Subject: Wave motion platform for model boats

Hello,

We equip maritime schools and exhibitions. We need a six-axis motion platform (a Stewart platform, on six legs that change length) to show how a vessel behaves in waves. We expect to take 30 a year and can pay about EUR 12,000 each, complete with controls and a model boat.

The platform carries 50 kg. From mid-travel, each axis alone must reach ±100 mm in surge, sway and heave and ±20 degrees in roll, pitch and yaw, at 200 mm/s and 30 degrees/s. In mixed seas we need at least a quarter of all six travels at once. Reversals must look smooth, so play at the mounting plate should stay under 1 mm.

The model boat should be under 1 m long and 300 mm wide, and must lift off on its own. Some customers will bolt other loads to the plate.

Rooms are small. The base, with its controls and cable loops, must stand within 1 m by 1 m; the boat may overhang. At mid-travel the plate may be at most 900 mm above the floor, so that pupils can see the deck. The whole machine, boat included, may weigh 100 kg. It is bolted down with M6 anchors.

It runs indoors, up to six hours a day, from single-phase 220 V on a 32 A circuit, with a rated input of 2.9 kW. Our PC sends the poses over RS-485.

People stand close by. We need an emergency stop on the machine and a connection for a second stop and a gate switch. If the power fails, the load must stay where it is. Electrical equipment is to follow IEC 60204-1.

Please send us a proposal.

Regards,
Purchasing

The designer's answer:

**What the travels ask of a leg**

The lower joints lie 338 mm from the centre in pairs 88 mm apart. The upper ones lie at 270 mm, 80 mm apart, turned by 60 degrees. With the plate at 800 mm, a leg spans 239 mm sideways and 615 mm upwards, so it is √(239² + 615²) = 660 mm long.

The single-axis extremes come from heave: 568 mm at −100 and 754 mm at +100. Pitch of ±20 degrees needs 575 to 750 mm. I choose 250 mm of stroke between buffers, from 537 to 787 mm. Limit switches 15 mm before each buffer leave 552 to 772 mm. A quarter of all six travels adds up to about 80 mm on the worst leg, and 108 mm is free.

At the top of heave a leg runs at 200 × 715/754 = 190 mm/s. At 30 degrees/s of tilt, an upper joint, 276 mm from the pitch axis, moves at 144 mm/s.

**Choosing the leg and its joints**

| Choice | Alternative | Why it loses |
|---|---|---|
| Motor beside the screw, on a belt | Motor in line | A 12 mm foot, 82 mm motor and 50 mm of shaft ends replace 44 mm of belt case. The leg grows by 100 mm and the plate rises to about 906 mm; the limit is 900 |
| Ball screw, 5 mm lead | Trapezoidal screw | At about 35% efficiency the same motor gives some 560 N instead of 1,350 N, and the rest heats the nut for six hours a day |
| Cross joints | Ball rod ends | A leg leans 21 degrees at rest and the plate adds 20; rod ends usually swing about 15 |
| Aluminium plate | Steel plate | 10 kg becomes 29 kg, which takes the machine from 90 to 109 kg |
| Control box between the legs | Cabinet beside the frame | It would need floor of its own within the square metre |

**Thrust, speed and holding**

Each leg has a 400 W servo motor of 1.27 N m at 3,000 rpm, on a 1:1 toothed belt.

- Thrust: 1.27 × 2π × 0.85 / 0.005 = 1,350 N.
- Speed: 3,000/60 × 5 = 250 mm/s.
- Need: 50 kg and the plate put about 105 N on each leg at rest. In the worst permitted pose I estimate 390 N, still to be tested.

A 200 W motor would hold that load too, with half the thrust. I keep 400 W for off-centre loads and hard reversals; the price is a 22 A supply.

This short motor has no brake of its own. A slim spring-applied brake of 1.3 N m sits on the end of its shaft, under the belt, and holds at least 1.3 × 2π / 0.005 = 1,630 N when the power goes.

A broken belt would part this brake from the screw, and the leg could sink under its load with people close by. Before release, the brake must move onto the screw itself, and a sensor there must open the safety relay if the belt breaks. The model doesn't show this yet: it still has the brake on the motor's shaft and lacks the sensor. Until then the need to hold the load is missed.

The foot has to be worked out anew for this. The tie screws leave a circle of 42 × √2 − 5 = 54 mm for a brake of 56 mm, and under the screw's pulley there are 8.5 mm for its height of 14.5 mm. To be settled are a smaller brake or wider-set screws, the longer leg with its plate height and cable loops, and the sensor's kind, seat and wiring to the relay.

Two angular contact bearings, back to back, take the screw's thrust. It then passes through the bearing block, belt housing and foot cover into the lower joint. The barrel guides the piston and carries the front cap; in a pull, the tie screws in its lower end hold block and housing together.

**Joints that lean and spin with little play**

Two cross joints and a slide give a leg five freedoms, and it needs six. The piston is keyed against turning, so a double-row bearing in the rod's yoke adds the spin.

Each cross runs on 8 mm pins in sealed needle bearings. At rated thrust a pin is bent by 675 N × 7.4 mm / 50 mm³ = 100 MPa. The drives are limited to this thrust, as the motor's peak would triple it. The ears are waisted, so that facing yokes pass at up to 59 degrees on both axes at once.

Plain bronze washers, sunk 0.6 mm into the cross, leave 26 − (25 − 1.2 + 2) = 0.2 mm of end play, so stock washers fit without sorting. The cost is lost motion. In the neutral pose it is 4 × 0.023 + 0.2 × 0.35 = 0.16 mm per leg; 0.35 is the sum of the sines of the leg's lean along its two fixed pivots.

**What thirty a year allows**

The price rules out large moulds. If an injection mould for the hull cost EUR 30,000, it would add EUR 1,000 to each machine in the first year. The hull is therefore vacuum formed. Most metal pieces start from stock sections, bar, plate or sheet.

| Pieces | Material | Process and what it asks |
|---|---|---|
| Frame tubes 20 × 40 × 2 | S235 | Sawn, mitred, welded, powder coated |
| Joint pads | S235 | Milled before welding, as the frame is larger than the mill |
| Yokes | C45 | Milled from solid, blackened |
| Crosses | 42CrMo4 | Sawn from square bar, reamed right through |
| Cross and trunnion pins | 16MnCr5 | Turned, case-hardened, ground |
| Belt housings, covers, mounts, boat stand | 6061-T6 | Milled, anodised |
| Barrels | 6063-T6 | Extruded with switch slots and keyway; bore honed |
| Pistons | 6061-T6 | Turned; nut's thread and grooves in one chucking |
| Rods | C45 | Drawn tube, ground, chromed |
| Top plate | 6061-T6 | Laser cut, drilled in a jig, coated |
| Control box | DC01 | Laser cut, folded, welded |
| Hull, hatch; deck | ABS | Vacuum formed; laser cut |
| Cabin, mast step | PA12 | Sintered from powder, no tool |

Motors, drives, brakes, ball screws, bearings, belts, seals and switchgear are bought.

**Cables and the stop circuit**

Each leg's motor, encoder and switch leads part at three keyed plugs, then run as one wrapped harness into the box. It flexes between a clamp on the leg and a gland on the box.

A controller board turns the PC's poses into six strokes and sends them to the drives over CANopen. The stop button, the remote loop, the board's watchdog and the drives' alarms all open one two-channel safety relay. It removes the drives' torque, the brakes' supply and, by the contactor, the drives' mains. With the remote socket unplugged, nothing starts.

**Building it and opening it again**

Weld and coat the frame. Build each leg on the bench from screw and piston outwards, and pin its crosses in. Pin the legs to the frame, hold them in a fixture, then pin the plate on. Slide the wired box in between the legs, screw it down from above and plug in the harnesses.

The brake cover comes off with the leg in place and at rest on its buffer, and shows the belt. A new belt needs the foot cover off as well; the tie screws keep the leg whole meanwhile. Two ports take grease for the rod's bush and the ball nut. The boat and its stand come off with four screws from below.

**Check against the brief**

| Target | Verdict |
|---|---|
| 50 kg | To be tested; estimated 390 N on a leg against 1,350 N |
| ±100 mm, ±20 degrees | Met: 568 to 754 mm, within 552 to 772 |
| A quarter of all six at once | Met: about 80 of 108 mm |
| 200 mm/s, 30 degrees/s | Met: 190 of 250 mm/s at the worst leg |
| Play under 1 mm | Not shown: 0.16 mm per leg in neutral, about 0.22 at the end of an axis; what six legs add up to at the plate's edge is to be worked out, then measured |
| Boat under 1 m × 300 mm, lifts off | Met: 872 × 266 mm, two handles |
| Other loads on the plate | Met: the boat stand's four 5.5 mm holes, at 146 × 126 mm, are free once the boat is off |
| Base within 1 m × 1 m | Met: about 0.9 m each way with cable loops, without the supply cord |
| Plate at most 900 mm high | Met: 800 mm |
| 100 kg | Met by estimate: 90 kg; to be weighed |
| M6 anchors | Met: eight 7 mm holes |
| 220 V, 32 A, 2.9 kW | Current met: 22.4 A. Power missed: 6 × 400/0.85 W plus about 90 W for controls is 2,914 W; the drives must be held to 240 mm/s, which gives about 2,800 W |
| RS-485 | Met: own socket |
| Stops, second stop, gate | Met: button and remote socket |
| Load held without power | Missed: 1,630 N per leg, but only as long as its belt is whole |
| Six hours a day | Not shown: the life of screws, joints and belts and the motors' heat are to be calculated for the buyer's waves, then tested |
| IEC 60204-1 | Missed: the main switch and the start and stop buttons sit 83 + 62 = 145 mm above the floor, and the standard asks for 0.6 to 1.9 m for the switch and at least 0.6 m for the buttons. All three must move up; the other clauses are to be checked |
| EUR 12,000 | Not costed; stock sections, formed hull and plain washers serve it, but quotes are needed before an offer |

Open before release:

- Mixes of nearly full strokes could lay a barrel against the box, or bring the plate to its dead centre at 90 degrees of yaw. No mechanical stop prevents this, only the controls: pose limits, checks of each leg's lag and length, and limited torque. Stops at the joints, or safety-rated position monitoring that opens the relay, must be added; the model has neither.
- When a leg's load reverses, its play shows. If the plate moves by 1 mm or more, the crosses' end play must shrink.

Trade-offs that I accept:
- A rare fork may still be tight on its washers, which shows as the cross goes in.
- The wall beyond the brake is only 1.05 mm thick.
- The thin hull is not meant for 50 kg of ballast; heavy loads bolt to the plate.

design.py (build123d, millimetres) builds the pieces and their assembly, and ends with product, the parts list, where each made piece names the folder of its shop programs. Its other words: bodies: what moves as one, the first standing still; joins: how the copies of a body hold; joints: a tree, each at 0 in the pose drawn; stops: copies that meet at the end of a range; loops: pins that close a linkage; couples: gears, screws, belts and cables; cables: drawn only; order: each copy with the way it comes from, and how far; show: about six seconds of the product at work; carries: the load of its use; yearly: how many are made in a year; spec: the ratings, loads, sizes and flows of such a product; drives: what moves each axis; tools: tool points with their payload; tolerances: datums, sizes and fits that matter, by piece. Part 1 of 4:

FILE: design.py
"""Six-axis Stewart motion platform: a sea-wave simulator with a model boat as its load."""
import math

from build123d import *


# ---------------------------------------------------------------- sizes

# Screws: tap drill, clearance hole, pitch, head diameter, key
TAP_DRILL = {3: 2.5, 4: 3.3, 5: 4.2}
CLEAR = {3: 3.4, 4: 4.5, 5: 5.5}
PITCH = {3: 0.5, 4: 0.7, 5: 0.8}
HEAD = {3: 5.5, 4: 7, 5: 8.5}
KEY = {3: 2.5, 4: 3, 5: 4}
COUNTERBORE = {4: 8, 5: 9.5}
CLINCH_HOLE = {3: 4.2, 4: 5.4}
FINE = 1  # pitch of the fine threads
LEAD_IN = 0.5

# Frame
FRAME_HALF, CORNER_CUT = 375, 150
TUBE_W, TUBE_H, TUBE_WALL, TUBE_R = 20, 40, 2, 3
CROSS_Y, STUB_X, BEARER_Y, BEARER_X = 190, 178, 286, -300  # centre lines
FOOT_T, FOOT_TOE, ANCHOR_D, ANCHOR_IN = 3, 50, 7, 13
GUSSET_W, GUSSET_H, GUSSET_NIB, GUSSET_AT = 34, 58, 3, 38
PAD_L, PAD_W, PAD_T = 150, 70, 12  # milled before welding, as the frame is larger than the mill
RIVET_HOLE, RIVET_HEAD_D, RIVET_HEAD_H, RIVET_L = 7, 10, 1, 12  # M5 rivet nuts for the box's screws
FRAME_TOP = FOOT_T + 2 * TUBE_H

# Cross joints
YOKE_W, YOKE_L, YOKE_BASE, YOKE_H, YOKE_R = 42, 44, 8, 37, 5
FORK, EAR_R, FORK_LEAD, BOSS_D = 26, 9.5, 1.5, 17
WAIST_W, WAIST_R = 13, 11  # the ears of two yokes pass each other at their waists
YOKE_BOLTS = (28, 31)
RECESS, RECESS_PLAY = 2, 0.2  # each yoke sits in a recess that locates and clocks it
CROSS_W, CROSS_T, END_PLAY = 25, 16, 0.2  # with its washers it has this play in each fork
PIN_D, PIN_FIT, PIN_HEAD_D, PIN_HEAD_H, PIN_HEAD_GAP = 8, 0.003, 12, 2.5, 0.3  # the journals are ground to h5
PIN_SOCKET, PIN_PILOT, PIN_HEAD_AF = 3, 4.1, 11
PIN_FLATS, PIN_FLAT_L, PIN_HOLE, PIN_TAP, STUD_L = 6, 9, 4.3, 8.5, 20  # a stud draws the two trunnion pins onto the flats of the cross pin
CUP_D, CUP_L, CUP_BORE = 12, 12, 8.02  # HK0812 2RS needle bearing, greased for life between two lip seals
CUP_FREE, CUP_SEAT = 12.02, 11.98  # its drawn cup is oversize until it is pressed into its N6 seat
BOSS_SPAN = FORK + 2 * CUP_L
PIN_REACH = BOSS_SPAN / 2 + PIN_HEAD_GAP
THRUST_D, THRUST_T, THRUST_SEAT, THRUST_BAND = 14, 1, 14.1, 0.03  # forks and washer seats lie within this band; each washer is pushed home and glued round its rim
WASHER_SINK = THRUST_T - (FORK - END_PLAY - CROSS_W) / 2
HUB_TOP, HUB_WAIST, HUB_END, HUB_D, HUB_W = 27, 35, 47.5, 33, 34  # rod yoke, measured down from the cross
SWIVEL_BORE, SWIVEL_D, SWIVEL_W, SWIVEL_TOP, SWIVEL_LIP_D = 10, 26, 12, 30, 21  # 3000 bearing
CLAMP_D, CLAMP_BORE, CLAMP_H, CLAMP_END_D, CLAMP_NOSE, CLAMP_SLOT = 28, 23, 7, 26.4, 1, (4, 1.5)  # a threaded ring clamps the bearing against the lip

# Belt drive; levels are measured along the leg from its lower cross
CENTRES, CASE_W, CASE_R = 70, 60, 4
COVER_T, HOUSING_T = 12, 32
COVER_Z = YOKE_H - RECESS
HOUSING_Z = COVER_Z + COVER_T
FLANGE_Z = HOUSING_Z + HOUSING_T
BELT_ROOM_W, BELT_ROOM_H, PULLEY_ROOM = 33, 28, 40
MOTOR_PILOT, MOTOR_PILOT_H, MOTOR_PCD, MOTOR_SHAFT, MOTOR_SHAFT_L = 50, 3, 70, 14, 30  # 60 mm servo flange
MOTOR_FLANGE, MOTOR_BODY, MOTOR_L = 7, 66, 82  # a 400 W motor of this length has no brake of its own
MOTOR_KEY_L, MOTOR_KEY_IN = 22, 1  # its key drives both pulley and brake
TENSION = 0.75  # the motor's seat is a slot, so that it moves this far each way
TEETH, PULLEY_D, PULLEY_RIM, PULLEY_W, BELT_W, BELT_BACK = 18, 27.5, 32, 20, 15, 1.7  # HTD 5M
PULLEY_Z = FLANGE_Z - MOTOR_PILOT_H - 0.5 - PULLEY_W
END_WASHER_T = 3  # it holds the screw's pulley against its shoulder
TIE_SQUARE, TIE_SINK, COVER_SINK = 42, 5.5, 4.5
FOOT_BOLTS, COVER_SPLIT, COVER_GAP = (22, 51), 32, 0.2  # the cover under the screw carries the yoke, the one under the motor the brake
BRAKE_D, BRAKE_H, BRAKE_PCD, BRAKE_TAP, BRAKE_FLOOR, BRAKE_PLAY = 56, 14.5, 36, 6, 3.5, 0.4  # slim spring-applied brake
NOTCH_W, NOTCH_L, NOTCH_Y, NOTCH_POCKET, NOTCH_POCKET_IN = 4, 10, -18, (7, 3), 3  # the seat of the grommet on the brake's lead
CLIP_BORE, CLIP_WALL, CLIP_W, CLIP_TAB, CLIP_REACH, CLIP_TAP = 9, 1.5, 9, 1.2, 12, 10  # a P-clip squeezes the 10 mm bunch of a leg's leads
DISC_D, DISC_T, DISC_AT, DISC_HUB_D, DISC_HUB_H = 46, 2, 10.5, 21, 6
BRAKE_Z = COVER_Z + BRAKE_FLOOR

# Cylinder
BARREL_W, BARREL_CORNER_D, BORE, BARREL_L = 54, 72, 44, 365
SLOT_AT, SLOT_W, SLOT_UNDER, SLOT_LIP, SLOT_DEPTH = 13.5, 5, 6.5, 1.2, 4.5  # T-slot for cylinder switches
RIB_W, RIB_DEPTH = 2, 0.6
KEYWAY_W, KEYWAY_TO = 6.3, 24.5
BARREL_TAP, PORT_DOWN, PORT_D = 14, 11, 3
BREATHER_UP, BARREL_LEAD = 18, 1
PORT_PLUG_D, PORT_PLUG_H, PORT_PLUG_L = 8, 2.5, 4  # its head seats on the barrel, and its tip stays 1 short of the bore
SWITCH_IN, OVERRUN = 15, 5  # each limit switch trips so far before its buffer, which then gives so much before metal meets metal
PARKED, NUT_PORT_AT, NUT_GREASE_RING = 20, 7, (35, 4)  # at this stroke the barrel's lower plug opens on the piston's way to the ball nut
BLOCK_T, BLOCK_PILOT_H, BLOCK_SPIGOT_H, BLOCK_LIP_D, BLOCK_LIP_H = 23, 3, 8, 24, 5
SPIGOT_D, SEAL_BORE, SEAL_D, SEAL_T = 43.8, 46, 52, 1.5  # a flat ring seals each end of the barrel, outside its keyway
SEAL_GROOVE, SEAL_DEPTH = (44.2, 52.2), 1.25
BEARING_BORE, BEARING_D, BEARING_W = 12, 28, 8  # 7001
LOCK_D, LOCK_BORE, LOCK_H, LOCK_PINS, LOCK_PIN_D = 32, 23, 11, 27, 2  # its top is the hard stop behind the lower buffer
LOCKNUT_D, LOCKNUT_H = 22, 8
BARREL_Z = FLANGE_Z + BLOCK_T
BEARING_Z = FLANGE_Z + BLOCK_LIP_H
LOCK_Z = BEARING_Z + 2 * BEARING_W
CAP_Z = BARREL_Z + BARREL_L
CAP_T, CAP_SINK, CAP_SPIGOT_H, NOSE_D, NOSE_H = 9, 5, 20, 33, 3
BUSH_D, BUSH_PRESS, BUSH_PLAY = 26, 0.07, 0.1  # pressing takes half of the play
WIPER_D, WIPER_H, THROAT_D = 28, 5, 23
LOWER_BUFFER, UPPER_BUFFER, UPPER_BUFFER_H = (41, 35), (39, 29), 13
BUSH_L = CAP_SPIGOT_H + UPPER_BUFFER_H - OVERRUN  # its end is the hard stop behind the upper buffer
SCREW_D, LEAD, SCREW_L, SCREW_END_D, TIP_D, TIP_H = 16, 5, 315, 10, 8, 4
NUT_D, NUT_L, NOSE_THREAD, NOSE_PITCH, NOSE_L, NUT_PROUD = 32.5, 42, 26, 1.5, 12, 8  # screw-in ball nut 16 x 5: the flanged one is too wide for this barrel
GUIDE_D, GUIDE_H = 16.8, 10
PISTON_D, PISTON_L, SKIRT_BORE, ROD_SEAT = 43.4, 60, 33, 45
BAND_D, BAND_W, BANDS_AT, MAGNET_W, MAGNET_AT = 40.9, 8, (15, 50), 5, 45
SLIDER_W, SLIDER_L, SLIDER_H, SLIDER_AT, SLIDER_FLOOR, SLIDER_PRESS = 6, 16, 6, 33, 18.2, 0.06
ROD_D, ROD_BORE, ROD_L, ROD_THREAD = 22, 17, 319, 18
PLUG_D, PLUG_L, COLLAR_H, COLLAR_AF, NECK_D, NECK_H = 18, 14, 5, 19, 14, 2
NUT_Z = LOCK_Z + LOCK_H + OVERRUN
PISTON_Z = NUT_Z + NUT_PROUD
LOWER_BUFFER_H = PISTON_Z - BARREL_Z - BLOCK_SPIGOT_H
NUT_PORT_UP = PISTON_Z + NUT_PORT_AT + PARKED - BARREL_Z
ROD_TOP = PISTON_Z + ROD_SEAT + ROD_L
SHORTEST = ROD_TOP + COLLAR_H + NECK_H + SWIVEL_W + SWIVEL_TOP  # 537 from cross to cross
STROKE = CAP_Z - CAP_SPIGOT_H - UPPER_BUFFER_H - PISTON_Z - PISTON_L  # 250

# Platform
BASE_R, BASE_PAIR, TOP_R, TOP_PAIR = 338, 88, 270, 80
PLATE_W, PLATE_T, PLATE_R = 610, 10, 15
MOUNT_L, MOUNT_W, MOUNT_T, MOUNT_R = 130, 48, 10, 4
DOWEL_D, DOWEL_L, DOWEL_SPAN, DOWEL_SLIP = 5, 16, 32, 5.1
POINTER_D, POINTER_L, POINTER_STUD = 8, 32, 8
LOWER_Z = FRAME_TOP + PAD_T - RECESS + YOKE_H
UPPER_DROP = PLATE_T + MOUNT_T - RECESS + YOKE_H
SURGE, PLATE_Z, BOW_UP = 31, 842, 9
NEUTRAL_Z = 800

# Control box, about the middle of its underside
BOX_X, BOX_L, BOX_W, BOX_H, EAVE = 52, 565, 400, 111, 52
SHEET, BEND_R = 1.5, 1.5
RIDGE_Y = BOX_W / 2 - (BOX_H - EAVE)
WINDOW_L, WINDOW_DOWN, WINDOW_R = 476, 35, 6
LID_L, LID_DOWN, LID_SCREW_DOWN, LID_SCREW_PITCH, LID_SCREWS = 514, 58, 46, 98, 6
VENT_HOLE, VENT_PITCH, VENT_GRID, VENT_X = 8, 37.5, (7, 5), -113
ENTRY_D, ENTRY_Z, END_ENTRY_Y, WRAP_D = 25.3, 26, 155, 13
ENTRY_X = {-1: (-12, 180), 1: (-30, 250)}  # in the front and the rear wall
SPARE_D, SPARE_X = 30, -228  # the open entry in the front wall
GLAND_D, GLAND_PITCH, GLAND_L, GLAND_AF, GLAND_H, GLAND_NUT_H = 25, 1.5, 8, 30, 20, 6  # M25 glands, with their bodies inside the box
LUG_SIDE, LUG_T, LUG_W, LUG_HOLE_AT = 20, 3, 16, 12  # four lugs on the end walls stand on the cross tubes
BOX_BOLT_SPAN = BOX_L + 2 * LUG_HOLE_AT
PANEL_D, PANEL_Z, PANEL_PITCH, PANEL_Y = 22.3, 62, 62, -6  # 22 mm panel controls
PANEL_KEY_W, PANEL_KEY_TO, PANEL_THREAD_L = 3.2, 13, 8  # IEC 60947-5-1 key notch
TAIL_D, TAIL_AF, TAIL_L, LAMP_DEPTH, SOCKET_BACK = 19, 15, 10, 40, 34  # behind the face of the panel
CATCH_W, CATCH_T, CATCH_ROOM, BARB, BARB_H = 6, 1.2, 1, 0.5, 2
MAIN_SWITCH, MAIN_STAGES, MAIN_TERMINALS = (48, 48, 60), (38, 56), 20  # cam switch with a pole in each stage
CONTACT_BLOCK = (42, 30, 39)
HOST_AT, REMOTE_AT = (-6, 50), (-6, 90)  # sockets of the host and of the remote stop in the left wall
FAN_W, FAN_T, FAN_BOLTS, FAN_HUB_D, FAN_AT = 92, 25, 82.5, 36, (75, 56)  # it blows in along the drives' fins, 13 l/s: their 200 W warm the air by 10 K
AIR_SLOT_W, GRILLE_D, GRILLE_PITCH, GRILLE_SLOTS = 7, 88, 9.5, 9
OUTLET_AT, OUTLET_L, OUTLET_PITCH, OUTLET_SLOTS = (255, -24), 36, 12, 26  # in the floor, beyond the last drives and the switchgear
RACK_Y, RACK_L, RACK_H, RACK_FOOT, RACK_T, RACK_BOLTS, RACK_BOLT_Y = 135, 470, 96, 22, 2, 200, 13
DRIVE_L, DRIVE_D, DRIVE_H, DRIVE_EAR, DRIVE_BOLTS, DRIVE_PITCH, DRIVE_ROWS = 132, 125, 40, 4, 143, 156, (22.5, 75)
RAIL_AT, RAIL_L, RAIL_BOLTS, RAIL_W, RAIL_H = (44, -112), 332, 320, 35, 7.5  # EN 60715 top-hat rail
RELAY_AT, RELAY_RAIL_L, RELAY_BOLTS = (-88, 70), 50, 38  # the safety relay is deeper than the box is high, and lies on a rail on the left wall
RELAY_W, RELAY_L, RELAY_H, RELAY_PITCH = 22.5, 99, 110.5, 13
BATTERY_AT, BATTERY_SIZE, BATTERY_IN = (50, -10), (18, 28, 16), 6  # on each drive's front; it keeps the encoder's count of turns
BOARD_AT, BOARD_L, BOARD_W, BOARD_T, BOARD_BOLTS, STANDOFF_H = (-180, -108), 110, 100, 1.6, (100, 90), 10
BOARD_SOCKETS = {"power": (45, -24), "bus": (45, 3), "lamp": (45, 26), "host": (-4, 40), "fan": (11, 40), "stop": (29, 40)}  # no two take the same plug
EARTH_AT, LID_EARTH_AT, FRAME_EARTH_X, BOND_AT, BOND_HOLE = (225, -45), (200, -45), 190, (222, 12), 8  # studs of tray, lid and frame, and the way out through the rear wall
BAR_AT, BAR_SIZE, BAR_BOLTS, BAR_PITCH, BAR_WAYS = (160, -56), (116, 8, 10), 106, 8, 12  # earth bar, one wire to a way

# Cables; single wires are 4 mm2 as far as the drives' fuses, and 1.5 mm2 from there
POWER_D, ENCODER_D, SIGNAL_D, SWITCH_D, MAIN_D, WIRE_D = 5.5, 4.5, 3, 2.5, 3.9, 2.8
SLEEVE_Z, SLEEVE_L = 19, 16
GRIP = 0.9  # the bore of a gland's insert or a grommet, as a share of its cable
STRANDS = {"motor": (POWER_D, -3.75, -4.5), "encoder": (ENCODER_D, 1.25, 1.5), "limits": (SIGNAL_D, 5, 6.5)}  # their places in the spiral wrap and in the gland

# Boat
STAND_L, STAND_W, STAND_H, STAND_RIM, STAND_R, STAND_BOLTS = 170, 150, 26, 24, 3, (146, 126)
DECK_Z, SHEER, DECK_T, HULL_WALL, HULL_FLOOR = 191, 2.5, 3, 2, 2.15
QUARTER_R, STEM_R = 12, 7
BOND = 0.1  # glue line on the trimmed rims of hull and hatch
# Lines of the hull: transom, half beam, start of the bow's curve, stem, and seven depths under the deck from aft
RIM = (-360, 133, 40, 512, (0, 0, 0, 0, 0, 0, 0))
KNUCKLE = (-358, 131, 40, 510, (76, 50, 20, 6, 4, 4, 4))
CHINE = (-356, 122, 0, 376, (109, 113, 115, 118, 125, 139, 159))
KEEL = (-350, 82, 60, 320, None)  # flat, level with the stand
HATCH_X, HATCH_L, HATCH_W, HATCH_R, HATCH_H, HATCH_FALL, HATCH_WALL = -143, 376, 170, 14, 14, 1.3, 1.7
OPENING_IN = 20
CABIN_X, CABIN_L, CABIN_AFT_W, CABIN_FORE_W, CABIN_LEAN, CABIN_WALL = 70, 284, 140, 76, 18, 2.5
ROOF = (105, 81, 46)  # heights aft, amidships and forward
MAST_D, MAST_L, MAST_RAKE, MAST_PLAY = 10, 420, 1.3, 0.4
FORE_MAST_L, AFT_MAST_X, AFT_MAST_Z, FORE_MAST_X, SOCKET_D, SOCKET_DEPTH = 370, 84, 84, 441, 17, 20
HANDLE_X, HANDLE_Y, HANDLE_SPAN, HANDLE_H, HANDLE_D, HANDLE_R, HANDLE_TAP = 91, 100, 96, 28, 8, 14, 8

ON_FLOOR = (Align.CENTER, Align.CENTER, Align.MIN)
HANGING = (Align.CENTER, Align.CENTER, Align.MAX)


# ---------------------------------------------------------------- shared sketches and patterns

def tan(degrees):
    return math.tan(math.radians(degrees))


def grid(width, height, x=0, y=0):
    """The corners of a rectangle."""
    return [(x + a * width / 2, y + b * height / 2) for a, b in ((1, 1), (-1, 1), (-1, -1), (1, -1))]


def row(pitch, count):
    return [(k - (count - 1) / 2) * pitch for k in range(count)]


def half_section(steps):
    """A half section about Z through (diameter, z) points."""
    with BuildSketch(Plane.XZ) as section:
        Polygon(*[(d / 2, z) for d, z in steps], align=None)
    return section.sketch


def turned(steps):
    with BuildPart() as part:
        revolve(half_section(steps), Axis.Z)
    return part.part


def ring(outside, bore, height):
    return turned([(bore, 0), (outside, 0), (outside, height), (bore, height)])


def drilled(d, depth, tap=0, tap_depth=0, point=140):
    """The room of a blind hole that runs down from z = 0, with its thread and the drill's point."""
    thread = [(tap, 0), (tap, -tap_depth), (d, -tap_depth)] if tap else [(d, 0)]
    return turned([(0, 0), *thread, (d, -depth), (0, -depth - d / 2 / tan(point / 2))])


def tapped(d, depth, point=140):
    return drilled(TAP_DRILL[d], depth + 3 * PITCH[d], d, depth, point)


def thread(male, d, pitch, start, end):
    return {"male": male, "d": d, "pitch": pitch, "from": start, "to": end}


# ---------------------------------------------------------------- frame

RING_AT = FRAME_HALF - TUBE_W / 2
RING_CORNER = FRAME_HALF - CORNER_CUT - TUBE_W / 2 * tan(22.5)
INSIDE = FRAME_HALF - TUBE_W
BEARER_END = 2 * FRAME_HALF - CORNER_CUT - TUBE_W * math.sqrt(2) - BEARER_Y
# Each tube: the ends of its centre line in plan, and the mitres there
TUBES = {
    "Side tube": ((RING_AT, -RING_CORNER), (RING_AT, RING_CORNER), 22.5, -22.5),
    "Corner tube": ((RING_AT, RING_CORNER), (RING_CORNER, RING_AT), 22.5, -22.5),
    "Cross tube": ((-INSIDE, CROSS_Y), (INSIDE, CROSS_Y), 0, 0),
    "Stub tube": ((0, CROSS_Y + TUBE_W / 2), (0, INSIDE), 0, 0),
    "Long bearer tube": ((BEARER_X, TUBE_W / 2 - CROSS_Y), (BEARER_X, CROSS_Y - TUBE_W / 2), 0, 0),
    "Short bearer tube": ((TUBE_W / 2, BEARER_Y), (STUB_X - TUBE_W / 2, BEARER_Y), 0, 0),
    "Corner bearer tube": ((STUB_X + TUBE_W / 2, BEARER_Y), (BEARER_END, BEARER_Y), 0, -45),
    "Foot front tube": ((RING_CORNER, RING_AT), (STUB_X, RING_AT), 22.5, -45),
    "Foot stub tube": ((STUB_X, RING_AT), (STUB_X, CROSS_Y), 45, -45),
    "Foot cross tube": ((STUB_X, CROSS_Y), (RING_AT, CROSS_Y), 45, -45),
    "Foot side tube": ((RING_AT, CROSS_Y), (RING_AT, RING_CORNER), 45, -22.5),
}
TOE = FRAME_HALF - CORNER_CUT + FOOT_TOE
FOOT_OUTLINE = [(STUB_X - TUBE_W / 2, CROSS_Y - TUBE_W / 2), (FRAME_HALF, CROSS_Y - TUBE_W / 2), (FRAME_HALF, TOE), (TOE, FRAME_HALF), (STUB_X - TUBE_W / 2, FRAME_HALF)]
INNER_CORNER = FRAME_HALF - CORNER_CUT - TUBE_W * tan(22.5)
FOOT_WINDOW = [(STUB_X + TUBE_W / 2, CROSS_Y + TUBE_W / 2), (INSIDE, CROSS_Y + TUBE_W / 2), (INSIDE, INNER_CORNER), (INNER_CORNER, INSIDE), (STUB_X + TUBE_W / 2, INSIDE)]
ANCHORS = [(FRAME_HALF - ANCHOR_IN, TOE - ANCHOR_IN), (TOE - ANCHOR_IN, FRAME_HALF - ANCHOR_IN)]
GUSSET_OUTLINE = [(0, 0), (GUSSET_W, 0), (GUSSET_W, GUSSET_NIB), (GUSSET_NIB, GUSSET_H), (0, GUSSET_H)]


def tube_length(name):
    return math.dist(*TUBES[name][:2])


def tube_bolts(name):
    """Where the rivet nuts of the box's screws sit in the upper wall, along the tube."""
    return [INSIDE + BOX_X + x for x in row(BOX_BOLT_SPAN, 2)] if name == "Cross tube" else []


def make_tube(name):
    length, (start, end) = tube_length(name), TUBES[name][2:]
    with BuildPart() as tube:
        with BuildSketch(Plane.YZ.offset(-TUBE_W)):
            RectangleRounded(TUBE_W, TUBE_H, TUBE_R)
            RectangleRounded(TUBE_W - 2 * TUBE_WALL, TUBE_H - 2 * TUBE_WALL, TUBE_R - TUBE_WALL, mode=Mode.SUBTRACT)
        extrude(amount=length + 2 * TUBE_W)
        split(bisect_by=Plane((0, 0, 0), z_dir=(1, -tan(start), 0)))
        split(bisect_by=Plane((length, 0, 0), z_dir=(-1, tan(end), 0)))
        for x in tube_bolts(name):
            with Locations((x, 0)):
                Cylinder(RIVET_HOLE / 2, TUBE_H, align=ON_FLOOR, mode=Mode.SUBTRACT)
    return tube.part


def make_foot_plate():
    with BuildPart() as plate:
        with BuildSketch():
            Polygon(*FOOT_OUTLINE, align=None)
            Polygon(*FOOT_WINDOW, align=None, mode=Mode.SUBTRACT)
            with Locations(*ANCHORS):
                Circle(ANCHOR_D / 2, mode=Mode.SUBTRACT)
        extrude(amount=FOOT_T / 2, both=True)
    return plate.part


def make_gusset():
    with BuildPart() as gusset:
        with BuildSketch():
            Polygon(*GUSSET_OUTLINE, align=None)
        extrude(amount=FOOT_T / 2, both=True)
    return gusset.part


def yoke_recess():
    with BuildSketch() as recess:
        RectangleRounded(YOKE_W + RECESS_PLAY, YOKE_L + RECESS_PLAY, YOKE_R - 1)
    return recess.sketch


def pair_bolts(spacing):
    return [bolt for y in row(spacing, 2) for bolt in grid(*YOKE_BOLTS, y=y)]


def make_joint_pad():
    with BuildPart() as pad:
        Box(PAD_W, PAD_L, PAD_T, align=HANGING)
        with BuildSketch():
            with Locations(*[(0, y) for y in row(BASE_PAIR, 2)]):
                add(yoke_recess())
        extrude(amount=-RECESS, mode=Mode.SUBTRACT)
        with Locations(*pair_bolts(BASE_PAIR)):
            Hole(5 / 2)
    return pad.part


# ---------------------------------------------------------------- cross joints

WAIST_Y = WAIST_W / 2 + WAIST_R  # the centre of the waist's arc, which runs out of the ear's round
WAIST_Z = -math.sqrt((EAR_R + WAIST_R) ** 2 - WAIST_Y ** 2)


def fork(root):
    """Two waisted ears with the bosses of the needle bearings and a lead-in for the cross, down to their root."""
    with BuildPart() as ears:
        with BuildSketch(Plane.YZ):
            Circle(EAR_R)
            Polygon((0, 0), (-WAIST_Y, WAIST_Z), (-WAIST_Y, -root), (WAIST_Y, -root), (WAIST_Y, WAIST_Z), align=None)
            Rectangle(2 * EAR_R, 2 * root, mode=Mode.INTERSECT)
            with Locations(*[(y, WAIST_Z) for y in row(2 * WAIST_Y, 2)]):
                Circle(WAIST_R, mode=Mode.SUBTRACT)
        extrude(amount=YOKE_W / 2, both=True)
        with Locations(Rot(0, 90, 0)):
            Cylinder(BOSS_D / 2, BOSS_SPAN)
            Hole(CUP_SEAT / 2)
        chamfer([edge for edge in ears.edges().filter_by(GeomType.CIRCLE) if edge.radius < CUP_D / 2], 0.3)
        Box(FORK, YOKE_L, 2 * root, mode=Mode.SUBTRACT)
        with BuildSketch(Plane.XZ):
            with Locations((0, EAR_R)):
                Trapezoid(FORK + 4 * FORK_LEAD, 2 * FORK_LEAD, 45, rotation=180)
        extrude(amount=EAR_R, both=True, mode=Mode.SUBTRACT)
    return ears.part


def make_joint_yoke():
    with BuildPart() as yoke:
        add(fork(YOKE_H - YOKE_BASE))
        with BuildSketch(Plane.XY.offset(-YOKE_H)):
            RectangleRounded(YOKE_W, YOKE_L, YOKE_R)
            with Locations(*grid(*YOKE_BOLTS)):
                Circle(CLEAR[5] / 2, mode=Mode.SUBTRACT)
        extrude(amount=YOKE_BASE)
    return yoke.part


SWIVEL_Z = -SWIVEL_TOP - SWIVEL_W
HUB_THREAD_Z, HUB_CORE_Z, HUB_CORE_D = SWIVEL_Z + 0.5 * FINE, SWIVEL_Z + 2 * FINE, CLAMP_D - FINE
SWIVEL_SEAT = [(0, -HUB_TOP), (SWIVEL_LIP_D, -HUB_TOP), (SWIVEL_LIP_D, -SWIVEL_TOP), (SWIVEL_D, -SWIVEL_TOP), (SWIVEL_D, HUB_CORE_Z + 0.3), (SWIVEL_D + 0.6, HUB_CORE_Z),
               (HUB_CORE_D, HUB_CORE_Z), (HUB_CORE_D, HUB_THREAD_Z), (CLAMP_D, HUB_THREAD_Z), (CLAMP_D, -HUB_END), (0, -HUB_END)]
CLAMP_THREAD_END = CLAMP_H - CLAMP_SLOT[1]


def make_rod_yoke():
    with BuildPart() as yoke:
        add(fork(HUB_TOP))
        with BuildSketch(Plane.XY.offset(-HUB_WAIST)):
            RectangleRounded(YOKE_W, HUB_W, YOKE_R)
        extrude(amount=HUB_WAIST - HUB_TOP)
        with Locations((0, 0, -HUB_END)):
            Cylinder(HUB_D / 2, HUB_END - HUB_WAIST, align=ON_FLOOR)
        revolve(half_section(SWIVEL_SEAT), Axis.Z, mode=Mode.SUBTRACT)
    return yoke.part


def make_cross():
    with BuildPart() as cross:
        Box(CROSS_W, CROSS_W, CROSS_T)
        with Locations(*[Rot(0, 0, turn) * Pos(CROSS_W / 2, 0) * Rot(0, 90, 0) for turn in (0, 90, 180, 270)]):
            CounterBoreHole(PIN_D / 2, THRUST_SEAT / 2, WASHER_SINK, CROSS_W / 2)
            with Locations((0, 0, -WASHER_SINK)):
                Cone(PIN_D / 2, PIN_D / 2 + 0.3, 0.3, align=HANGING, mode=Mode.SUBTRACT)
    return cross.part


JOURNAL_D, PIN_JOURNAL = PIN_D - PIN_FIT, PIN_REACH - PIN_FLATS / 2
PIN_RELIEF, M5_RELIEF = (7.4, 0.8), (3.8, 1.3)  # diameter and width


def headed_pin(length):
    """A ground journal under a flat head."""
    return half_section([(0, PIN_HEAD_H), (PIN_HEAD_D - 2 * LEAD_IN, PIN_HEAD_H), (PIN_HEAD_D, PIN_HEAD_H - LEAD_IN), (PIN_HEAD_D, 0), (PIN_RELIEF[0], 0),
                         (PIN_RELIEF[0], -PIN_RELIEF[1]), (JOURNAL_D, -PIN_RELIEF[1]), (JOURNAL_D, 0.3 - length), (JOURNAL_D - 0.6, -length), (0, -length)])


def make_trunnion_pin():
    with BuildPart() as pin:
        revolve(headed_pin(PIN_JOURNAL), Axis.Z)
        with BuildSketch(Plane.XY.offset(PIN_HEAD_H)):
            RegularPolygon(KEY[5] / 2, 6, major_radius=False)
        extrude(amount=-PIN_SOCKET, mode=Mode.SUBTRACT)
        with Locations((0, 0, PIN_HEAD_H)):
            add(drilled(PIN_PILOT, PIN_SOCKET + 1), mode=Mode.SUBTRACT)
        with Locations(Pos(0, 0, -PIN_JOURNAL) * Rot(180, 0, 0)):
            add(tapped(4, PIN_TAP), mode=Mode.SUBTRACT)
    return pin.part


def make_cross_pin():
    """It runs through both ears and the cross; the flats on its head show how its hole lies."""
    with BuildPart() as pin:
        revolve(headed_pin(2 * PIN_REACH), Axis.Z)
        Box(PIN_HEAD_AF, 2 * PIN_HEAD_D, 6 * PIN_REACH, mode=Mode.INTERSECT)
        with Locations(*[(x, 0, -PIN_REACH) for x in row(PIN_FLATS + PIN_D, 2)]):
            Box(PIN_D, PIN_D, PIN_FLAT_L, mode=Mode.SUBTRACT)
        with Locations(Pos(0, 0, -PIN_REACH) * Rot(0, 90, 0)):
            Hole(PIN_HOLE / 2)
    return pin.part


def make_needle_bearing():
    """Needles and seals are drawn as one bore"""
    return turned([(CUP_BORE, 0), (CUP_D - 0.6, 0), (CUP_FREE, 0.5), (CUP_FREE, CUP_L - 0.5), (CUP_D - 0.6, CUP_L), (CUP_BORE, CUP_L)])


def make_inner_ring(bore, outside, width):
    return ring(bore + 0.32 * (outside - bore), bore, width)


def make_outer_ring(bore, outside, width):
    """With its balls and seals, which lie back from the faces."""
    gap, rim = bore + 0.32 * (outside - bore) + 0.2, outside - 0.32 * (outside - bore)
    return turned([(gap, 0.4), (rim, 0.4), (rim, 0), (outside - 0.6, 0), (outside, 0.3), (outside, width - 0.3), (outside - 0.6, width), (rim, width), (rim, width - 0.4), (gap, width - 0.4)])


def make_swivel_lock_ring():
    """Its nose bears on the bearing's outer ring; a slotted socket drives it."""
    lead = (CLAMP_D - CLAMP_END_D) / 2
    with BuildPart() as lock:
        revolve(half_section([(CLAMP_BORE, 0), (CLAMP_END_D, 0), (CLAMP_END_D, CLAMP_NOSE), (CLAMP_D, CLAMP_NOSE + lead), (CLAMP_D, CLAMP_THREAD_END),
                              (CLAMP_END_D, CLAMP_THREAD_END), (CLAMP_END_D, CLAMP_H), (CLAMP_BORE, CLAMP_H)]), Axis.Z)
        with Locations(*[Pos(0, 0, CLAMP_H) * Rot(0, 0, turn) for turn in (0, 90)]):
            Box(CLAMP_D, *CLAMP_SLOT, align=HANGING, mode=Mode.SUBTRACT)
    return lock.part


# ---------------------------------------------------------------- belt drive

TIES = grid(TIE_SQUARE, TIE_SQUARE)
MOTOR_SQUARE = MOTOR_PCD / math.sqrt(2)
MOTOR_BOLTS = grid(MOTOR_SQUARE, MOTOR_SQUARE, x=CENTRES)
COVER_BOLTS = grid(*FOOT_BOLTS)
BRAKE_BOLTS = [tuple(place.position)[:2] for place in PolarLocations(BRAKE_PCD / 2, 3).local_locations]
MOTOR_TAP, MOTOR_SEAT, BRAKE_ROOM = 10, MOTOR_PILOT + 0.2, BRAKE_D + BRAKE_PLAY
BRAKE_ROOM_H = BRAKE_Z + BRAKE_H + 0.5 - HOUSING_Z
CASE_ENDS = (-CASE_W / 2, CENTRES + CASE_W / 2)
BELT_COVER_ENDS, BRAKE_COVER_ENDS = (CASE_ENDS[0], COVER_SPLIT), (COVER_SPLIT + COVER_GAP, CASE_ENDS[1])
MOTOR_OUTLETS = ((2, 54), (8, 69))  # power and encoder lead: across the outer face, and above the flange
LEADS_OUT, LEADS_Y, CABLE_TIE_UP = CASE_W / 2 + 4, (MOTOR_OUTLETS[0][0] + MOTOR_OUTLETS[1][0]) / 2, 28
CLIP_OUT, CLIP_Z, CLIP_SCREW = CLIP_BORE / 2 + CLIP_WALL, COVER_Z + COVER_T / 2, (CASE_ENDS[1], LEADS_Y + CLIP_REACH, COVER_T / 2)
CLIPPED = [(CASE_ENDS[1] + CLIP_OUT + x, LEADS_Y + y) for x, y in ((-0.5, -2.25), (-0.5, 2.75), (3.3, -0.9), (3.3, 1.6))]  # power, encoder and the two switch leads


def case_outline(start, end):
    with BuildSketch() as outline:
        with Locations(((start + end) / 2, 0)):
            RectangleRounded(end - start, CASE_W, CASE_R)
    return outline.sketch


def motor_slot(width):
    """A room round the motor's axis that lets it move to tension the belt."""
    with BuildSketch() as slot:
        with Locations((CENTRES, 0)):
            SlotCenterToCenter(2 * TENSION, width)
    return slot.sketch


def make_belt_housing():
    with BuildPart() as housing:
        extrude(case_outline(*CASE_ENDS), amount=HOUSING_T)
        with BuildSketch():
            with Locations((CENTRES / 2, 0)):
                Rectangle(CENTRES, BELT_ROOM_W)
        extrude(amount=BELT_ROOM_H, mode=Mode.SUBTRACT)
        extrude(motor_slot(MOTOR_SEAT), amount=HOUSING_T, mode=Mode.SUBTRACT)
        extrude(motor_slot(BRAKE_ROOM), amount=BRAKE_ROOM_H, mode=Mode.SUBTRACT)
        Hole(PULLEY_ROOM / 2)
        with Locations(*TIES):
            Hole(CLEAR[5] / 2)
        with Locations(*MOTOR_BOLTS):
            Hole(TAP_DRILL[4] / 2)
        with Locations(*[(x, y, z) for x, y in MOTOR_BOLTS for z in (HOUSING_T, MOTOR_TAP)]):
            Cylinder(4 / 2, MOTOR_TAP, align=HANGING, mode=Mode.SUBTRACT)
        with Locations(*[Pos(bolt) * Rot(180, 0, 0) for bolt in COVER_BOLTS]):
            add(tapped(4, MOTOR_TAP), mode=Mode.SUBTRACT)
    return housing.part


LEG_YOKE_BOLTS = grid(*YOKE_BOLTS[::-1])


def make_belt_cover():
    """The leg's foot. The tie screws' heads lie in its pockets, and the leg stays whole when it comes off."""
    with BuildPart() as cover:
        extrude(case_outline(*BELT_COVER_ENDS), amount=COVER_T)
        with BuildSketch():
            add(yoke_recess(), rotation=90)
        extrude(amount=RECESS, mode=Mode.SUBTRACT)
        with Locations(*LEG_YOKE_BOLTS):
            Hole(5 / 2)
        with Locations(*COVER_BOLTS):
            Hole(CLEAR[4] / 2)
        with Locations(*[(x, y, COVER_T) for x, y in TIES]):
            Cylinder(COUNTERBORE[5] / 2, TIE_SINK, align=HANGING, mode=Mode.SUBTRACT)
    return cover.part


def grommet_seat(length):
    """A notch that runs so far in from the cover's end, with the pocket that holds the grommet's collar."""
    with BuildSketch() as seat:
        Rectangle(length, NOTCH_W, align=(Align.MAX, Align.CENTER))
        with Locations((-NOTCH_POCKET_IN, 0)):
            SlotOverall(*NOTCH_POCKET, rotation=90)
    return seat.sketch


def make_brake_grommet():
    """As sold: 0.5 higher than its seat, so that the housing squeezes it onto the lead."""
    with BuildPart() as grommet:
        extrude(grommet_seat(NOTCH_POCKET_IN), amount=NOTCH_W + 0.5)
        with Locations(Pos(0, 0, NOTCH_W / 2) * Rot(0, 90, 0)):
            Hole(GRIP * SWITCH_D / 2)
    return grommet.part


def make_lead_clip():
    with BuildPart() as clip:
        with BuildSketch():
            Rectangle(CLIP_TAB, CLIP_REACH + CLIP_W / 2, align=Align.MIN)
            with Locations((CLIP_OUT, 0)):
                Circle(CLIP_OUT)
                Circle(CLIP_BORE / 2, mode=Mode.SUBTRACT)
        extrude(amount=CLIP_W / 2, both=True)
        with Locations(Pos(0, CLIP_REACH) * Rot(0, 90, 0)):
            Hole(CLEAR[3] / 2)
    return clip.part


def make_brake_cover():
    """It comes off with the brake while the leg is in place and at rest on its buffer, and shows the belt."""
    with BuildPart() as cover:
        extrude(case_outline(*BRAKE_COVER_ENDS), amount=COVER_T)
        with BuildSketch(Plane.XY.offset(BRAKE_FLOOR)):
            add(motor_slot(BRAKE_ROOM))
        extrude(amount=COVER_T, mode=Mode.SUBTRACT)
        with BuildSketch(Plane.XY.offset(COVER_T)):
            with Locations((CASE_ENDS[1], NOTCH_Y)):
                add(grommet_seat(NOTCH_L))
        extrude(amount=-NOTCH_W, mode=Mode.SUBTRACT)
        with Locations(Pos(CLIP_SCREW) * Rot(0, 90, 0)):
            Cylinder(3 / 2, CLIP_TAP, align=HANGING, mode=Mode.SUBTRACT)
        with BuildSketch():
            with Locations(*[(CENTRES + x, y) for x, y in BRAKE_BOLTS]):
                SlotCenterToCenter(2 * TENSION, CLEAR[3])
        extrude(amount=BRAKE_FLOOR, mode=Mode.SUBTRACT)
        with Locations(*[Pos(bolt) * Rot(180, 0, 0) for bolt in MOTOR_BOLTS]):
            CounterBoreHole(CLEAR[4] / 2, COUNTERBORE[4] / 2, COVER_SINK)
    return cover.part


def make_brake():
    """Magnet, armature and plate, with the room of the disc between them."""
    low, high, bore = DISC_AT - 0.05, DISC_AT + DISC_T + 0.05, DISC_HUB_D + 2
    with BuildPart() as brake:
        revolve(half_section([(bore, 0), (BRAKE_D, 0), (BRAKE_D, BRAKE_H), (bore, BRAKE_H), (bore, high), (DISC_D + 1, high), (DISC_D + 1, low), (bore, low)]), Axis.Z)
        with Locations(*[Pos(bolt) * Rot(180, 0, 0) for bolt in BRAKE_BOLTS]):
            add(tapped(3, BRAKE_TAP), mode=Mode.SUBTRACT)
    return brake.part


def make_brake_disc():
    with BuildPart() as disc:
        Cylinder(DISC_D / 2, DISC_T, align=ON_FLOOR)
        Cylinder(DISC_HUB_D / 2, DISC_HUB_H, align=ON_FLOOR)
        Hole(MOTOR_SHAFT / 2)
        Box(MOTOR_SHAFT / 2 + 2.2, 5, DISC_HUB_H, align=(Align.MIN, Align.CENTER, Align.MIN), mode=Mode.SUBTRACT)
    return disc.part


def make_motor():
    with BuildPart() as motor:
        with BuildSketch():
            RectangleRounded(CASE_W, CASE_W, CASE_R)
            with Locations(*grid(MOTOR_SQUARE, MOTOR_SQUARE)):
                Circle(CLEAR[5] / 2, mode=Mode.SUBTRACT)
        extrude(amount=MOTOR_FLANGE)
        with BuildSketch(Plane.XY.offset(MOTOR_FLANGE)):
            Rectangle(CASE_W, CASE_W)
            with Locations(*grid(CASE_W, CASE_W)):
                RectangleRounded(21, 21, 4.5, mode=Mode.SUBTRACT)
        extrude(amount=MOTOR_BODY - MOTOR_FLANGE)
        with BuildSketch(Plane.XY.offset(MOTOR_BODY)):
            Rectangle(CASE_W - 2, CASE_W - 2)
            Circle(30.5, mode=Mode.INTERSECT)
        extrude(amount=1.5)
        with BuildSketch(Plane.XY.offset(MOTOR_BODY + 1.5)):
            Rectangle(CASE_W, CASE_W)
            chamfer(vertices(), 16)
            fillet(vertices(), 12)
        extrude(amount=MOTOR_L - MOTOR_BODY - 1.5, taper=4)
        fillet(motor.faces().sort_by(Axis.Z)[-1].edges(), 2.5)
        with Locations(*[(x, y, MOTOR_L) for x, y in grid(32, 32)]):
            Cylinder(3, 2, align=HANGING, mode=Mode.SUBTRACT)
            Cylinder(2.2, 2, align=HANGING)
        with Locations(*[(LEADS_OUT - 1.5, y, z) for y, z in MOTOR_OUTLETS]):
            Box(10, 7, 8)
        Cylinder(MOTOR_PILOT / 2, MOTOR_PILOT_H, align=HANGING)
        Cylinder(MOTOR_SHAFT / 2 + 0.05, 2 * MOTOR_SHAFT_L, mode=Mode.SUBTRACT)
    return motor.part


def make_cable_tie():
    """Round the motor's two leads."""
    span = MOTOR_OUTLETS[1][0] - MOTOR_OUTLETS[0][0]
    with BuildPart() as tie:
        with BuildSketch():
            SlotCenterToCenter(span, POWER_D + 2, rotation=90)
            with Locations((0, -span / 2 - POWER_D / 2 - 2)):
                Rectangle(4, 4)
            SlotCenterToCenter(span, POWER_D, rotation=90, mode=Mode.SUBTRACT)
        extrude(amount=1.8, both=True)
    return tie.part


def make_motor_shaft():
    with BuildPart() as shaft:
        Cylinder(MOTOR_SHAFT / 2, 2 * MOTOR_SHAFT_L - 0.2)
        with BuildSketch(Plane.YZ):
            with Locations((0, MOTOR_KEY_IN + MOTOR_KEY_L / 2 - MOTOR_SHAFT_L)):
                SlotOverall(MOTOR_KEY_L, 5, rotation=90)
        extrude(amount=MOTOR_SHAFT / 2 + 2)
    return shaft.part


def make_pulley(bore, key, key_out, on_motor):
    """One flange each, the motor's above and the screw's below: the belt slides onto the first, and the second into the belt."""
    flange = (PULLEY_W - BELT_W - 2) / 2
    with BuildPart() as pulley:
        with BuildSketch():
            Circle(PULLEY_D / 2)
            with PolarLocations(PULLEY_D / 2, TEETH, start_angle=90):
                SlotOverall(4.2, 3.1, mode=Mode.SUBTRACT)
        extrude(amount=PULLEY_W)
        with Locations((0, 0, PULLEY_W - flange if on_motor else 0)):
            Cylinder(PULLEY_RIM / 2, flange, align=ON_FLOOR)
        Hole(bore / 2)
        Box(bore / 2 + key_out + 0.2, key, PULLEY_W, align=(Align.MIN, Align.CENTER, Align.MIN), mode=Mode.SUBTRACT)
        if on_motor:
            with Locations(Pos(0, 0, PULLEY_W / 2) * Rot(-90, 0, 0)):
                Cylinder(4 / 2, PULLEY_D, align=ON_FLOOR, mode=Mode.SUBTRACT)
    return pulley.part


def make_belt():
    """Its back; the teeth are left off"""
    with BuildPart() as belt:
        with BuildSketch():
            with Locations((CENTRES / 2, 0)):
                SlotCenterToCenter(CENTRES, PULLEY_D + 2 * BELT_BACK)
                SlotCenterToCenter(CENTRES, PULLEY_D, mode=Mode.SUBTRACT)
        extrude(amount=BELT_W / 2, both=True)
    return belt.part


def make_key(length=14):
    with BuildPart() as key:
        with BuildSketch(Plane.YZ):
            SlotOverall(length, 3, rotation=90)
        extrude(amount=3)
    return key.part


# ---------------------------------------------------------------- cylinder

def barrel_outline():
    with BuildSketch() as outline:
        Rectangle(BARREL_W, BARREL_W)
        Circle(BARREL_CORNER_D / 2, mode=Mode.INTERSECT)
    return outline.sketch


def barrel_section(bore=BORE):
    """The extrusion: two switch slots in each flank, and a keyway for the guide block."""
    with BuildSketch() as section:
        add(barrel_outline())
        with Locations(*grid(2 * SLOT_AT, BARREL_W)):
            Rectangle(SLOT_W, 2 * SLOT_DEPTH, mode=Mode.SUBTRACT)
        with Locations(*grid(2 * SLOT_AT, BARREL_W - SLOT_DEPTH - SLOT_LIP)):
            Rectangle(SLOT_UNDER, SLOT_DEPTH - SLOT_LIP, mode=Mode.SUBTRACT)
        with Locations(*grid(BARREL_W, 2 * SLOT_AT)):
            Rectangle(2 * RIB_DEPTH, RIB_W, mode=Mode.SUBTRACT)
        Circle(bore / 2, mode=Mode.SUBTRACT)
        Rectangle(KEYWAY_TO, KEYWAY_W, align=(Align.MAX, Align.CENTER), mode=Mode.SUBTRACT)
        with Locations(*TIES):
            Circle(TAP_DRILL[5] / 2, mode=Mode.SUBTRACT)
    return section.sketch


def make_barrel():
    with BuildPart() as barrel:
        extrude(barrel_section(), amount=BARREL_L)
        with Locations(*[(x, y, z) for x, y in TIES for z in (BARREL_TAP, BARREL_L)]):
            Cylinder(5 / 2, BARREL_TAP, align=HANGING, mode=Mode.SUBTRACT)
        with Locations(Pos(0, 0, BARREL_L - PORT_DOWN) * Rot(0, 90, 0), *[Pos(0, 0, z) * Rot(-90, 0, 0) for z in (BREATHER_UP, NUT_PORT_UP)]):
            Cylinder(5 / 2, BARREL_W, align=ON_FLOOR, mode=Mode.SUBTRACT)
        with Locations(Pos(0, 0, BARREL_L), Rot(180, 0, 0)):
            Cone(BORE / 2 - 1, BORE / 2 + BARREL_LEAD, BARREL_LEAD + 1, align=HANGING, mode=Mode.SUBTRACT)
    return barrel.part


BLOCK_TOP = BLOCK_T + BLOCK_SPIGOT_H
BLOCK_PILOT_D = PULLEY_ROOM - 0.06
BLOCK_STEP = BLOCK_LIP_H + 2 * BEARING_W - 1  # the bearings stand proud of it, so that the lock ring clamps them
LOCK_RELIEF = (LOCK_D + 0.4, 2)


def seal_groove():
    return ring(SEAL_GROOVE[1], SEAL_GROOVE[0], SEAL_DEPTH)

def make_bearing_block():
    with BuildPart() as block:
        extrude(barrel_outline(), amount=BLOCK_T)
        revolve(half_section([
            (0, -BLOCK_PILOT_H), (BLOCK_PILOT_D - 2 * LEAD_IN, -BLOCK_PILOT_H), (BLOCK_PILOT_D, LEAD_IN - BLOCK_PILOT_H), (BLOCK_PILOT_D, BLOCK_T),
            (SPIGOT_D, BLOCK_T), (SPIGOT_D, BLOCK_TOP - LEAD_IN), (SPIGOT_D - 2 * LEAD_IN, BLOCK_TOP), (0, BLOCK_TOP)]), Axis.Z)
        with Locations((0, 0, BLOCK_T - SEAL_DEPTH)):
            add(seal_groove(), mode=Mode.SUBTRACT)
        revolve(half_section([
            (0, -BLOCK_PILOT_H), (BLOCK_LIP_D, -BLOCK_PILOT_H), (BLOCK_LIP_D, BLOCK_LIP_H), (BEARING_D, BLOCK_LIP_H), (BEARING_D, BLOCK_STEP - LEAD_IN),
            (BEARING_D + 2 * LEAD_IN, BLOCK_STEP), (LOCK_RELIEF[0], BLOCK_STEP), (LOCK_RELIEF[0], BLOCK_STEP + LOCK_RELIEF[1]),
            (LOCK_D, BLOCK_STEP + LOCK_RELIEF[1]), (LOCK_D, BLOCK_TOP), (0, BLOCK_TOP)]), Axis.Z, mode=Mode.SUBTRACT)
        with Locations(*TIES):
            Hole(CLEAR[5] / 2)
    return block.part


def make_lock_ring():
    with BuildPart() as lock:
        Cylinder(LOCK_D / 2, LOCK_H, align=ON_FLOOR)
        chamfer(lock.edges().filter_by(GeomType.CIRCLE), 0.7)
        Hole(LOCK_BORE / 2)
        with Locations(*[(x, 0, LOCK_H) for x in row(LOCK_PINS, 2)]):
            add(drilled(LOCK_PIN_D, 3, point=118), mode=Mode.SUBTRACT)
    return lock.part


def make_locknut():
    with BuildPart() as nut:
        revolve(half_section([(BEARING_BORE, 0), (16.5, 0), (16.5, -1), (LOCKNUT_D, -1), (LOCKNUT_D, -LOCKNUT_H), (BEARING_BORE, -LOCKNUT_H)]), Axis.Z)
        with Locations((0, 0, -LOCKNUT_H)):
            with PolarLocations(LOCKNUT_D / 2, 4):
                Box(3, 3, 5, align=ON_FLOOR, mode=Mode.SUBTRACT)
    return nut.part


SCREW_SHOULDER = PULLEY_Z + PULLEY_W - LOCK_Z  # the screw's origin is the face that bears on its bearings
SCREW_END, END_TAP, KEY_X = SCREW_SHOULDER - PULLEY_W + 1, 10, SCREW_END_D / 2 - 1.8


def make_ball_screw():
    with BuildPart() as screw:
        revolve(half_section([
            (0, SCREW_END), (SCREW_END_D - 1, SCREW_END), (SCREW_END_D, SCREW_END + 0.5), (SCREW_END_D, SCREW_SHOULDER), (BEARING_BORE, SCREW_SHOULDER), (BEARING_BORE, 0),
            (SCREW_D, 0), (SCREW_D, SCREW_L), (TIP_D, SCREW_L), (TIP_D, SCREW_L + TIP_H), (0, SCREW_L + TIP_H)]), Axis.Z)
        with Locations((KEY_X, 0, SCREW_SHOULDER - PULLEY_W / 2)):
            add(make_key(), mode=Mode.SUBTRACT)
        with Locations((0, 0, SCREW_L + TIP_H)):
            add(tapped(4, 12), mode=Mode.SUBTRACT)
        with Locations(Pos(0, 0, SCREW_END) * Rot(180, 0, 0)):
            add(tapped(4, END_TAP), mode=Mode.SUBTRACT)
    return screw.part


def make_ball_nut():
    with BuildPart() as nut:
        Cylinder(NUT_D / 2, NUT_L - NOSE_L, align=ON_FLOOR)
        Cylinder(NOSE_THREAD / 2, NUT_L, align=ON_FLOOR)
        Hole(SCREW_D / 2 + 0.03)
        with Locations(Pos(NUT_D / 2, 0, NUT_PROUD / 2) * Rot(0, 90, 0)):
            Cylinder(2, 3, align=HANGING, mode=Mode.SUBTRACT)  # for the pin spanner
        with Locations(Pos(0, 0, NUT_PROUD + NUT_PORT_AT) * Rot(0, 90, 0)):
            Cylinder(PORT_D / 2, NUT_D, align=ON_FLOOR, mode=Mode.SUBTRACT)  # its grease hole, which the piston's groove feeds however the nut is turned
    return nut.part


PISTON_GROOVES = [(BANDS_AT[0], BAND_W), (MAGNET_AT, MAGNET_W + BAND_W)]  # the magnet shares the upper band's groove
PISTON_RELIEF, NOSE_RELIEF = (ROD_D + 0.4, 2), (NOSE_THREAD + 0.4, 2.5)
SKIRT_L, NOSE_END = NUT_L - NOSE_L - NUT_PROUD, NUT_L - NUT_PROUD


def make_piston():
    floor = NOSE_END + NOSE_RELIEF[1]
    with BuildPart() as piston:
        revolve(half_section([
            (SKIRT_BORE + 2 * LEAD_IN, 0), (PISTON_D - 2 * LEAD_IN, 0), (PISTON_D, LEAD_IN), (PISTON_D, PISTON_L - LEAD_IN), (PISTON_D - 2 * LEAD_IN, PISTON_L),
            (ROD_D, PISTON_L), (ROD_D, ROD_SEAT + PISTON_RELIEF[1]), (PISTON_RELIEF[0], ROD_SEAT + PISTON_RELIEF[1]), (PISTON_RELIEF[0], ROD_SEAT),
            (ROD_BORE, ROD_SEAT), (ROD_BORE, floor), (NOSE_RELIEF[0], floor), (NOSE_RELIEF[0], NOSE_END), (NOSE_THREAD, NOSE_END), (NOSE_THREAD, SKIRT_L),
            (SKIRT_BORE, SKIRT_L), (SKIRT_BORE, LEAD_IN)]), Axis.Z)
        for at, width in PISTON_GROOVES:
            with Locations((0, 0, at)):
                add(ring(BORE, BAND_D, width), mode=Mode.SUBTRACT)
        with BuildSketch(Plane.YZ.offset(-SLIDER_FLOOR)):
            with Locations((0, SLIDER_AT)):
                SlotOverall(SLIDER_L - SLIDER_PRESS, SLIDER_W - SLIDER_PRESS, rotation=90)
        extrude(amount=-SLIDER_H, mode=Mode.SUBTRACT)
        with Locations((0, 0, NUT_PORT_AT)):
            Cylinder(NUT_GREASE_RING[0] / 2, NUT_GREASE_RING[1], mode=Mode.SUBTRACT)
        with Locations(Pos(0, 0, NUT_PORT_AT) * Rot(-90, 0, 0)):
            Cylinder(PORT_D / 2, PISTON_D, align=ON_FLOOR, mode=Mode.SUBTRACT)
    return piston.part


def make_guide_block():
    with BuildPart() as block:
        with BuildSketch():
            SlotOverall(SLIDER_L, SLIDER_W)
        extrude(amount=SLIDER_H)
    return block.part


def make_piston_band(width, outside):
    """A strip or magnet band, with the gap at which it is sprung open."""
    with BuildPart() as band:
        add(ring(outside, BAND_D, width - 0.1))
        with Locations((0, BORE / 2, 0)):
            Box(1.5, 8, 2 * width, mode=Mode.SUBTRACT)
    return band.part


def make_tip_guide():
    return turned([(TIP_D + 0.05, 0), (GUIDE_D - 2 * LEAD_IN, 0), (GUIDE_D, LEAD_IN), (GUIDE_D, GUIDE_H - LEAD_IN), (GUIDE_D - 2 * LEAD_IN, GUIDE_H),
                   (CLEAR[4], GUIDE_H), (CLEAR[4], TIP_H + 0.5), (TIP_D + 0.05, TIP_H + 0.5)])


def make_rod():
    return turned([(ROD_BORE, 0), (ROD_D - 1.4, 0), (ROD_D, 0.7), (ROD_D, ROD_L - 1.5), (ROD_D - 1, ROD_L),
                   (PLUG_D, ROD_L), (PLUG_D, ROD_L - PLUG_L - 2), (ROD_BORE, ROD_L - PLUG_L - 2)])


STUB_TOP = COLLAR_H + NECK_H + SWIVEL_W - 0.5
PLUG_RELIEF = (PLUG_D - 1.6, 2)
STUB_TAP = 9.5


def make_rod_end():
    with BuildPart() as end:
        revolve(half_section([
            (0, -PLUG_L), (PLUG_D - 1.4, -PLUG_L), (PLUG_D, 0.7 - PLUG_L), (PLUG_D, -PLUG_RELIEF[1]), (PLUG_RELIEF[0], -PLUG_RELIEF[1]), (PLUG_RELIEF[0], 0),
            (ROD_D, 0), (ROD_D, COLLAR_H), (NECK_D, COLLAR_H), (NECK_D, COLLAR_H + NECK_H), (SWIVEL_BORE, COLLAR_H + NECK_H),
            (SWIVEL_BORE, STUB_TOP - 0.3), (SWIVEL_BORE - 0.6, STUB_TOP), (0, STUB_TOP)]), Axis.Z)
        Box(ROD_D + 1, COLLAR_AF, 4 * STUB_TOP, mode=Mode.INTERSECT)
        with Locations((0, 0, STUB_TOP)):
            add(tapped(5, STUB_TAP), mode=Mode.SUBTRACT)
    return end.part


CAP_TOP = CAP_T + NOSE_H


def make_front_cap():
    with BuildPart() as cap:
        extrude(barrel_outline(), amount=CAP_T)
        revolve(half_section([
            (0, -CAP_SPIGOT_H), (SPIGOT_D - 2 * LEAD_IN, -CAP_SPIGOT_H), (SPIGOT_D, LEAD_IN - CAP_SPIGOT_H), (SPIGOT_D, 0),
            (NOSE_D, 0), (NOSE_D, CAP_TOP - LEAD_IN), (NOSE_D - 2 * LEAD_IN, CAP_TOP), (0, CAP_TOP)]), Axis.Z)
        add(seal_groove(), mode=Mode.SUBTRACT)
        revolve(half_section([
            (0, -CAP_SPIGOT_H), (BUSH_D + 2 * LEAD_IN, -CAP_SPIGOT_H), (BUSH_D, LEAD_IN - CAP_SPIGOT_H), (BUSH_D, 0), (THROAT_D, 0),
            (THROAT_D, CAP_TOP - WIPER_H), (WIPER_D, CAP_TOP - WIPER_H), (WIPER_D, CAP_TOP - LEAD_IN), (WIPER_D + 2 * LEAD_IN, CAP_TOP), (0, CAP_TOP)]), Axis.Z, mode=Mode.SUBTRACT)
        with Locations(*[(x, y, CAP_T) for x, y in TIES]):
            CounterBoreHole(CLEAR[5] / 2, COUNTERBORE[5] / 2, CAP_SINK)
        with Locations(Pos(0, 0, -PORT_DOWN) * Rot(0, 90, 0)):
            Cylinder(PORT_D / 2, BARREL_W, align=ON_FLOOR, mode=Mode.SUBTRACT)
    return cap.part


BUSH_OUTSIDE, BUSH_BORE = BUSH_D + BUSH_PRESS, ROD_D + BUSH_PLAY
BUSH_PORT = BUSH_L - PORT_DOWN
GREASE_RING = (BUSH_D - 1, 4)  # diameter and width; it feeds the hole however the bush is turned


def make_rod_bush():
    with BuildPart() as bush:
        revolve(half_section([(BUSH_BORE + 1, 0), (BUSH_OUTSIDE, 0), (BUSH_OUTSIDE, BUSH_L - 1), (BUSH_OUTSIDE - 0.6, BUSH_L), (BUSH_BORE, BUSH_L), (BUSH_BORE, LEAD_IN)]), Axis.Z)
        with Locations((0, 0, BUSH_PORT - GREASE_RING[1] / 2)):
            add(ring(BUSH_D + 1, *GREASE_RING), mode=Mode.SUBTRACT)
        with Locations(Pos(0, 0, BUSH_PORT) * Rot(0, 90, 0)):
            Cylinder(PORT_D / 2, BUSH_D, align=ON_FLOOR, mode=Mode.SUBTRACT)
    return bush.part


def make_wiper():
    """As sold: 0.2 over its seat, and its lip 0.4 under the rod."""
    outside, lip = WIPER_D + 0.2, ROD_D - 0.4
    return turned([(ROD_D + 2, 0), (outside, 0), (outside, WIPER_H), (ROD_D + 3, WIPER_H), (ROD_D + 1.4, WIPER_H + 2), (lip, WIPER_H + 2), (lip, WIPER_H + 1), (ROD_D + 2, WIPER_H - 2)])


def make_breather():
    with BuildPart() as breather:
        with BuildSketch():
            RegularPolygon(8 / 2, 6, major_radius=False)
        extrude(amount=1.5)
        Cylinder(5 / 2, 4.5, align=HANGING)
    return breather.part
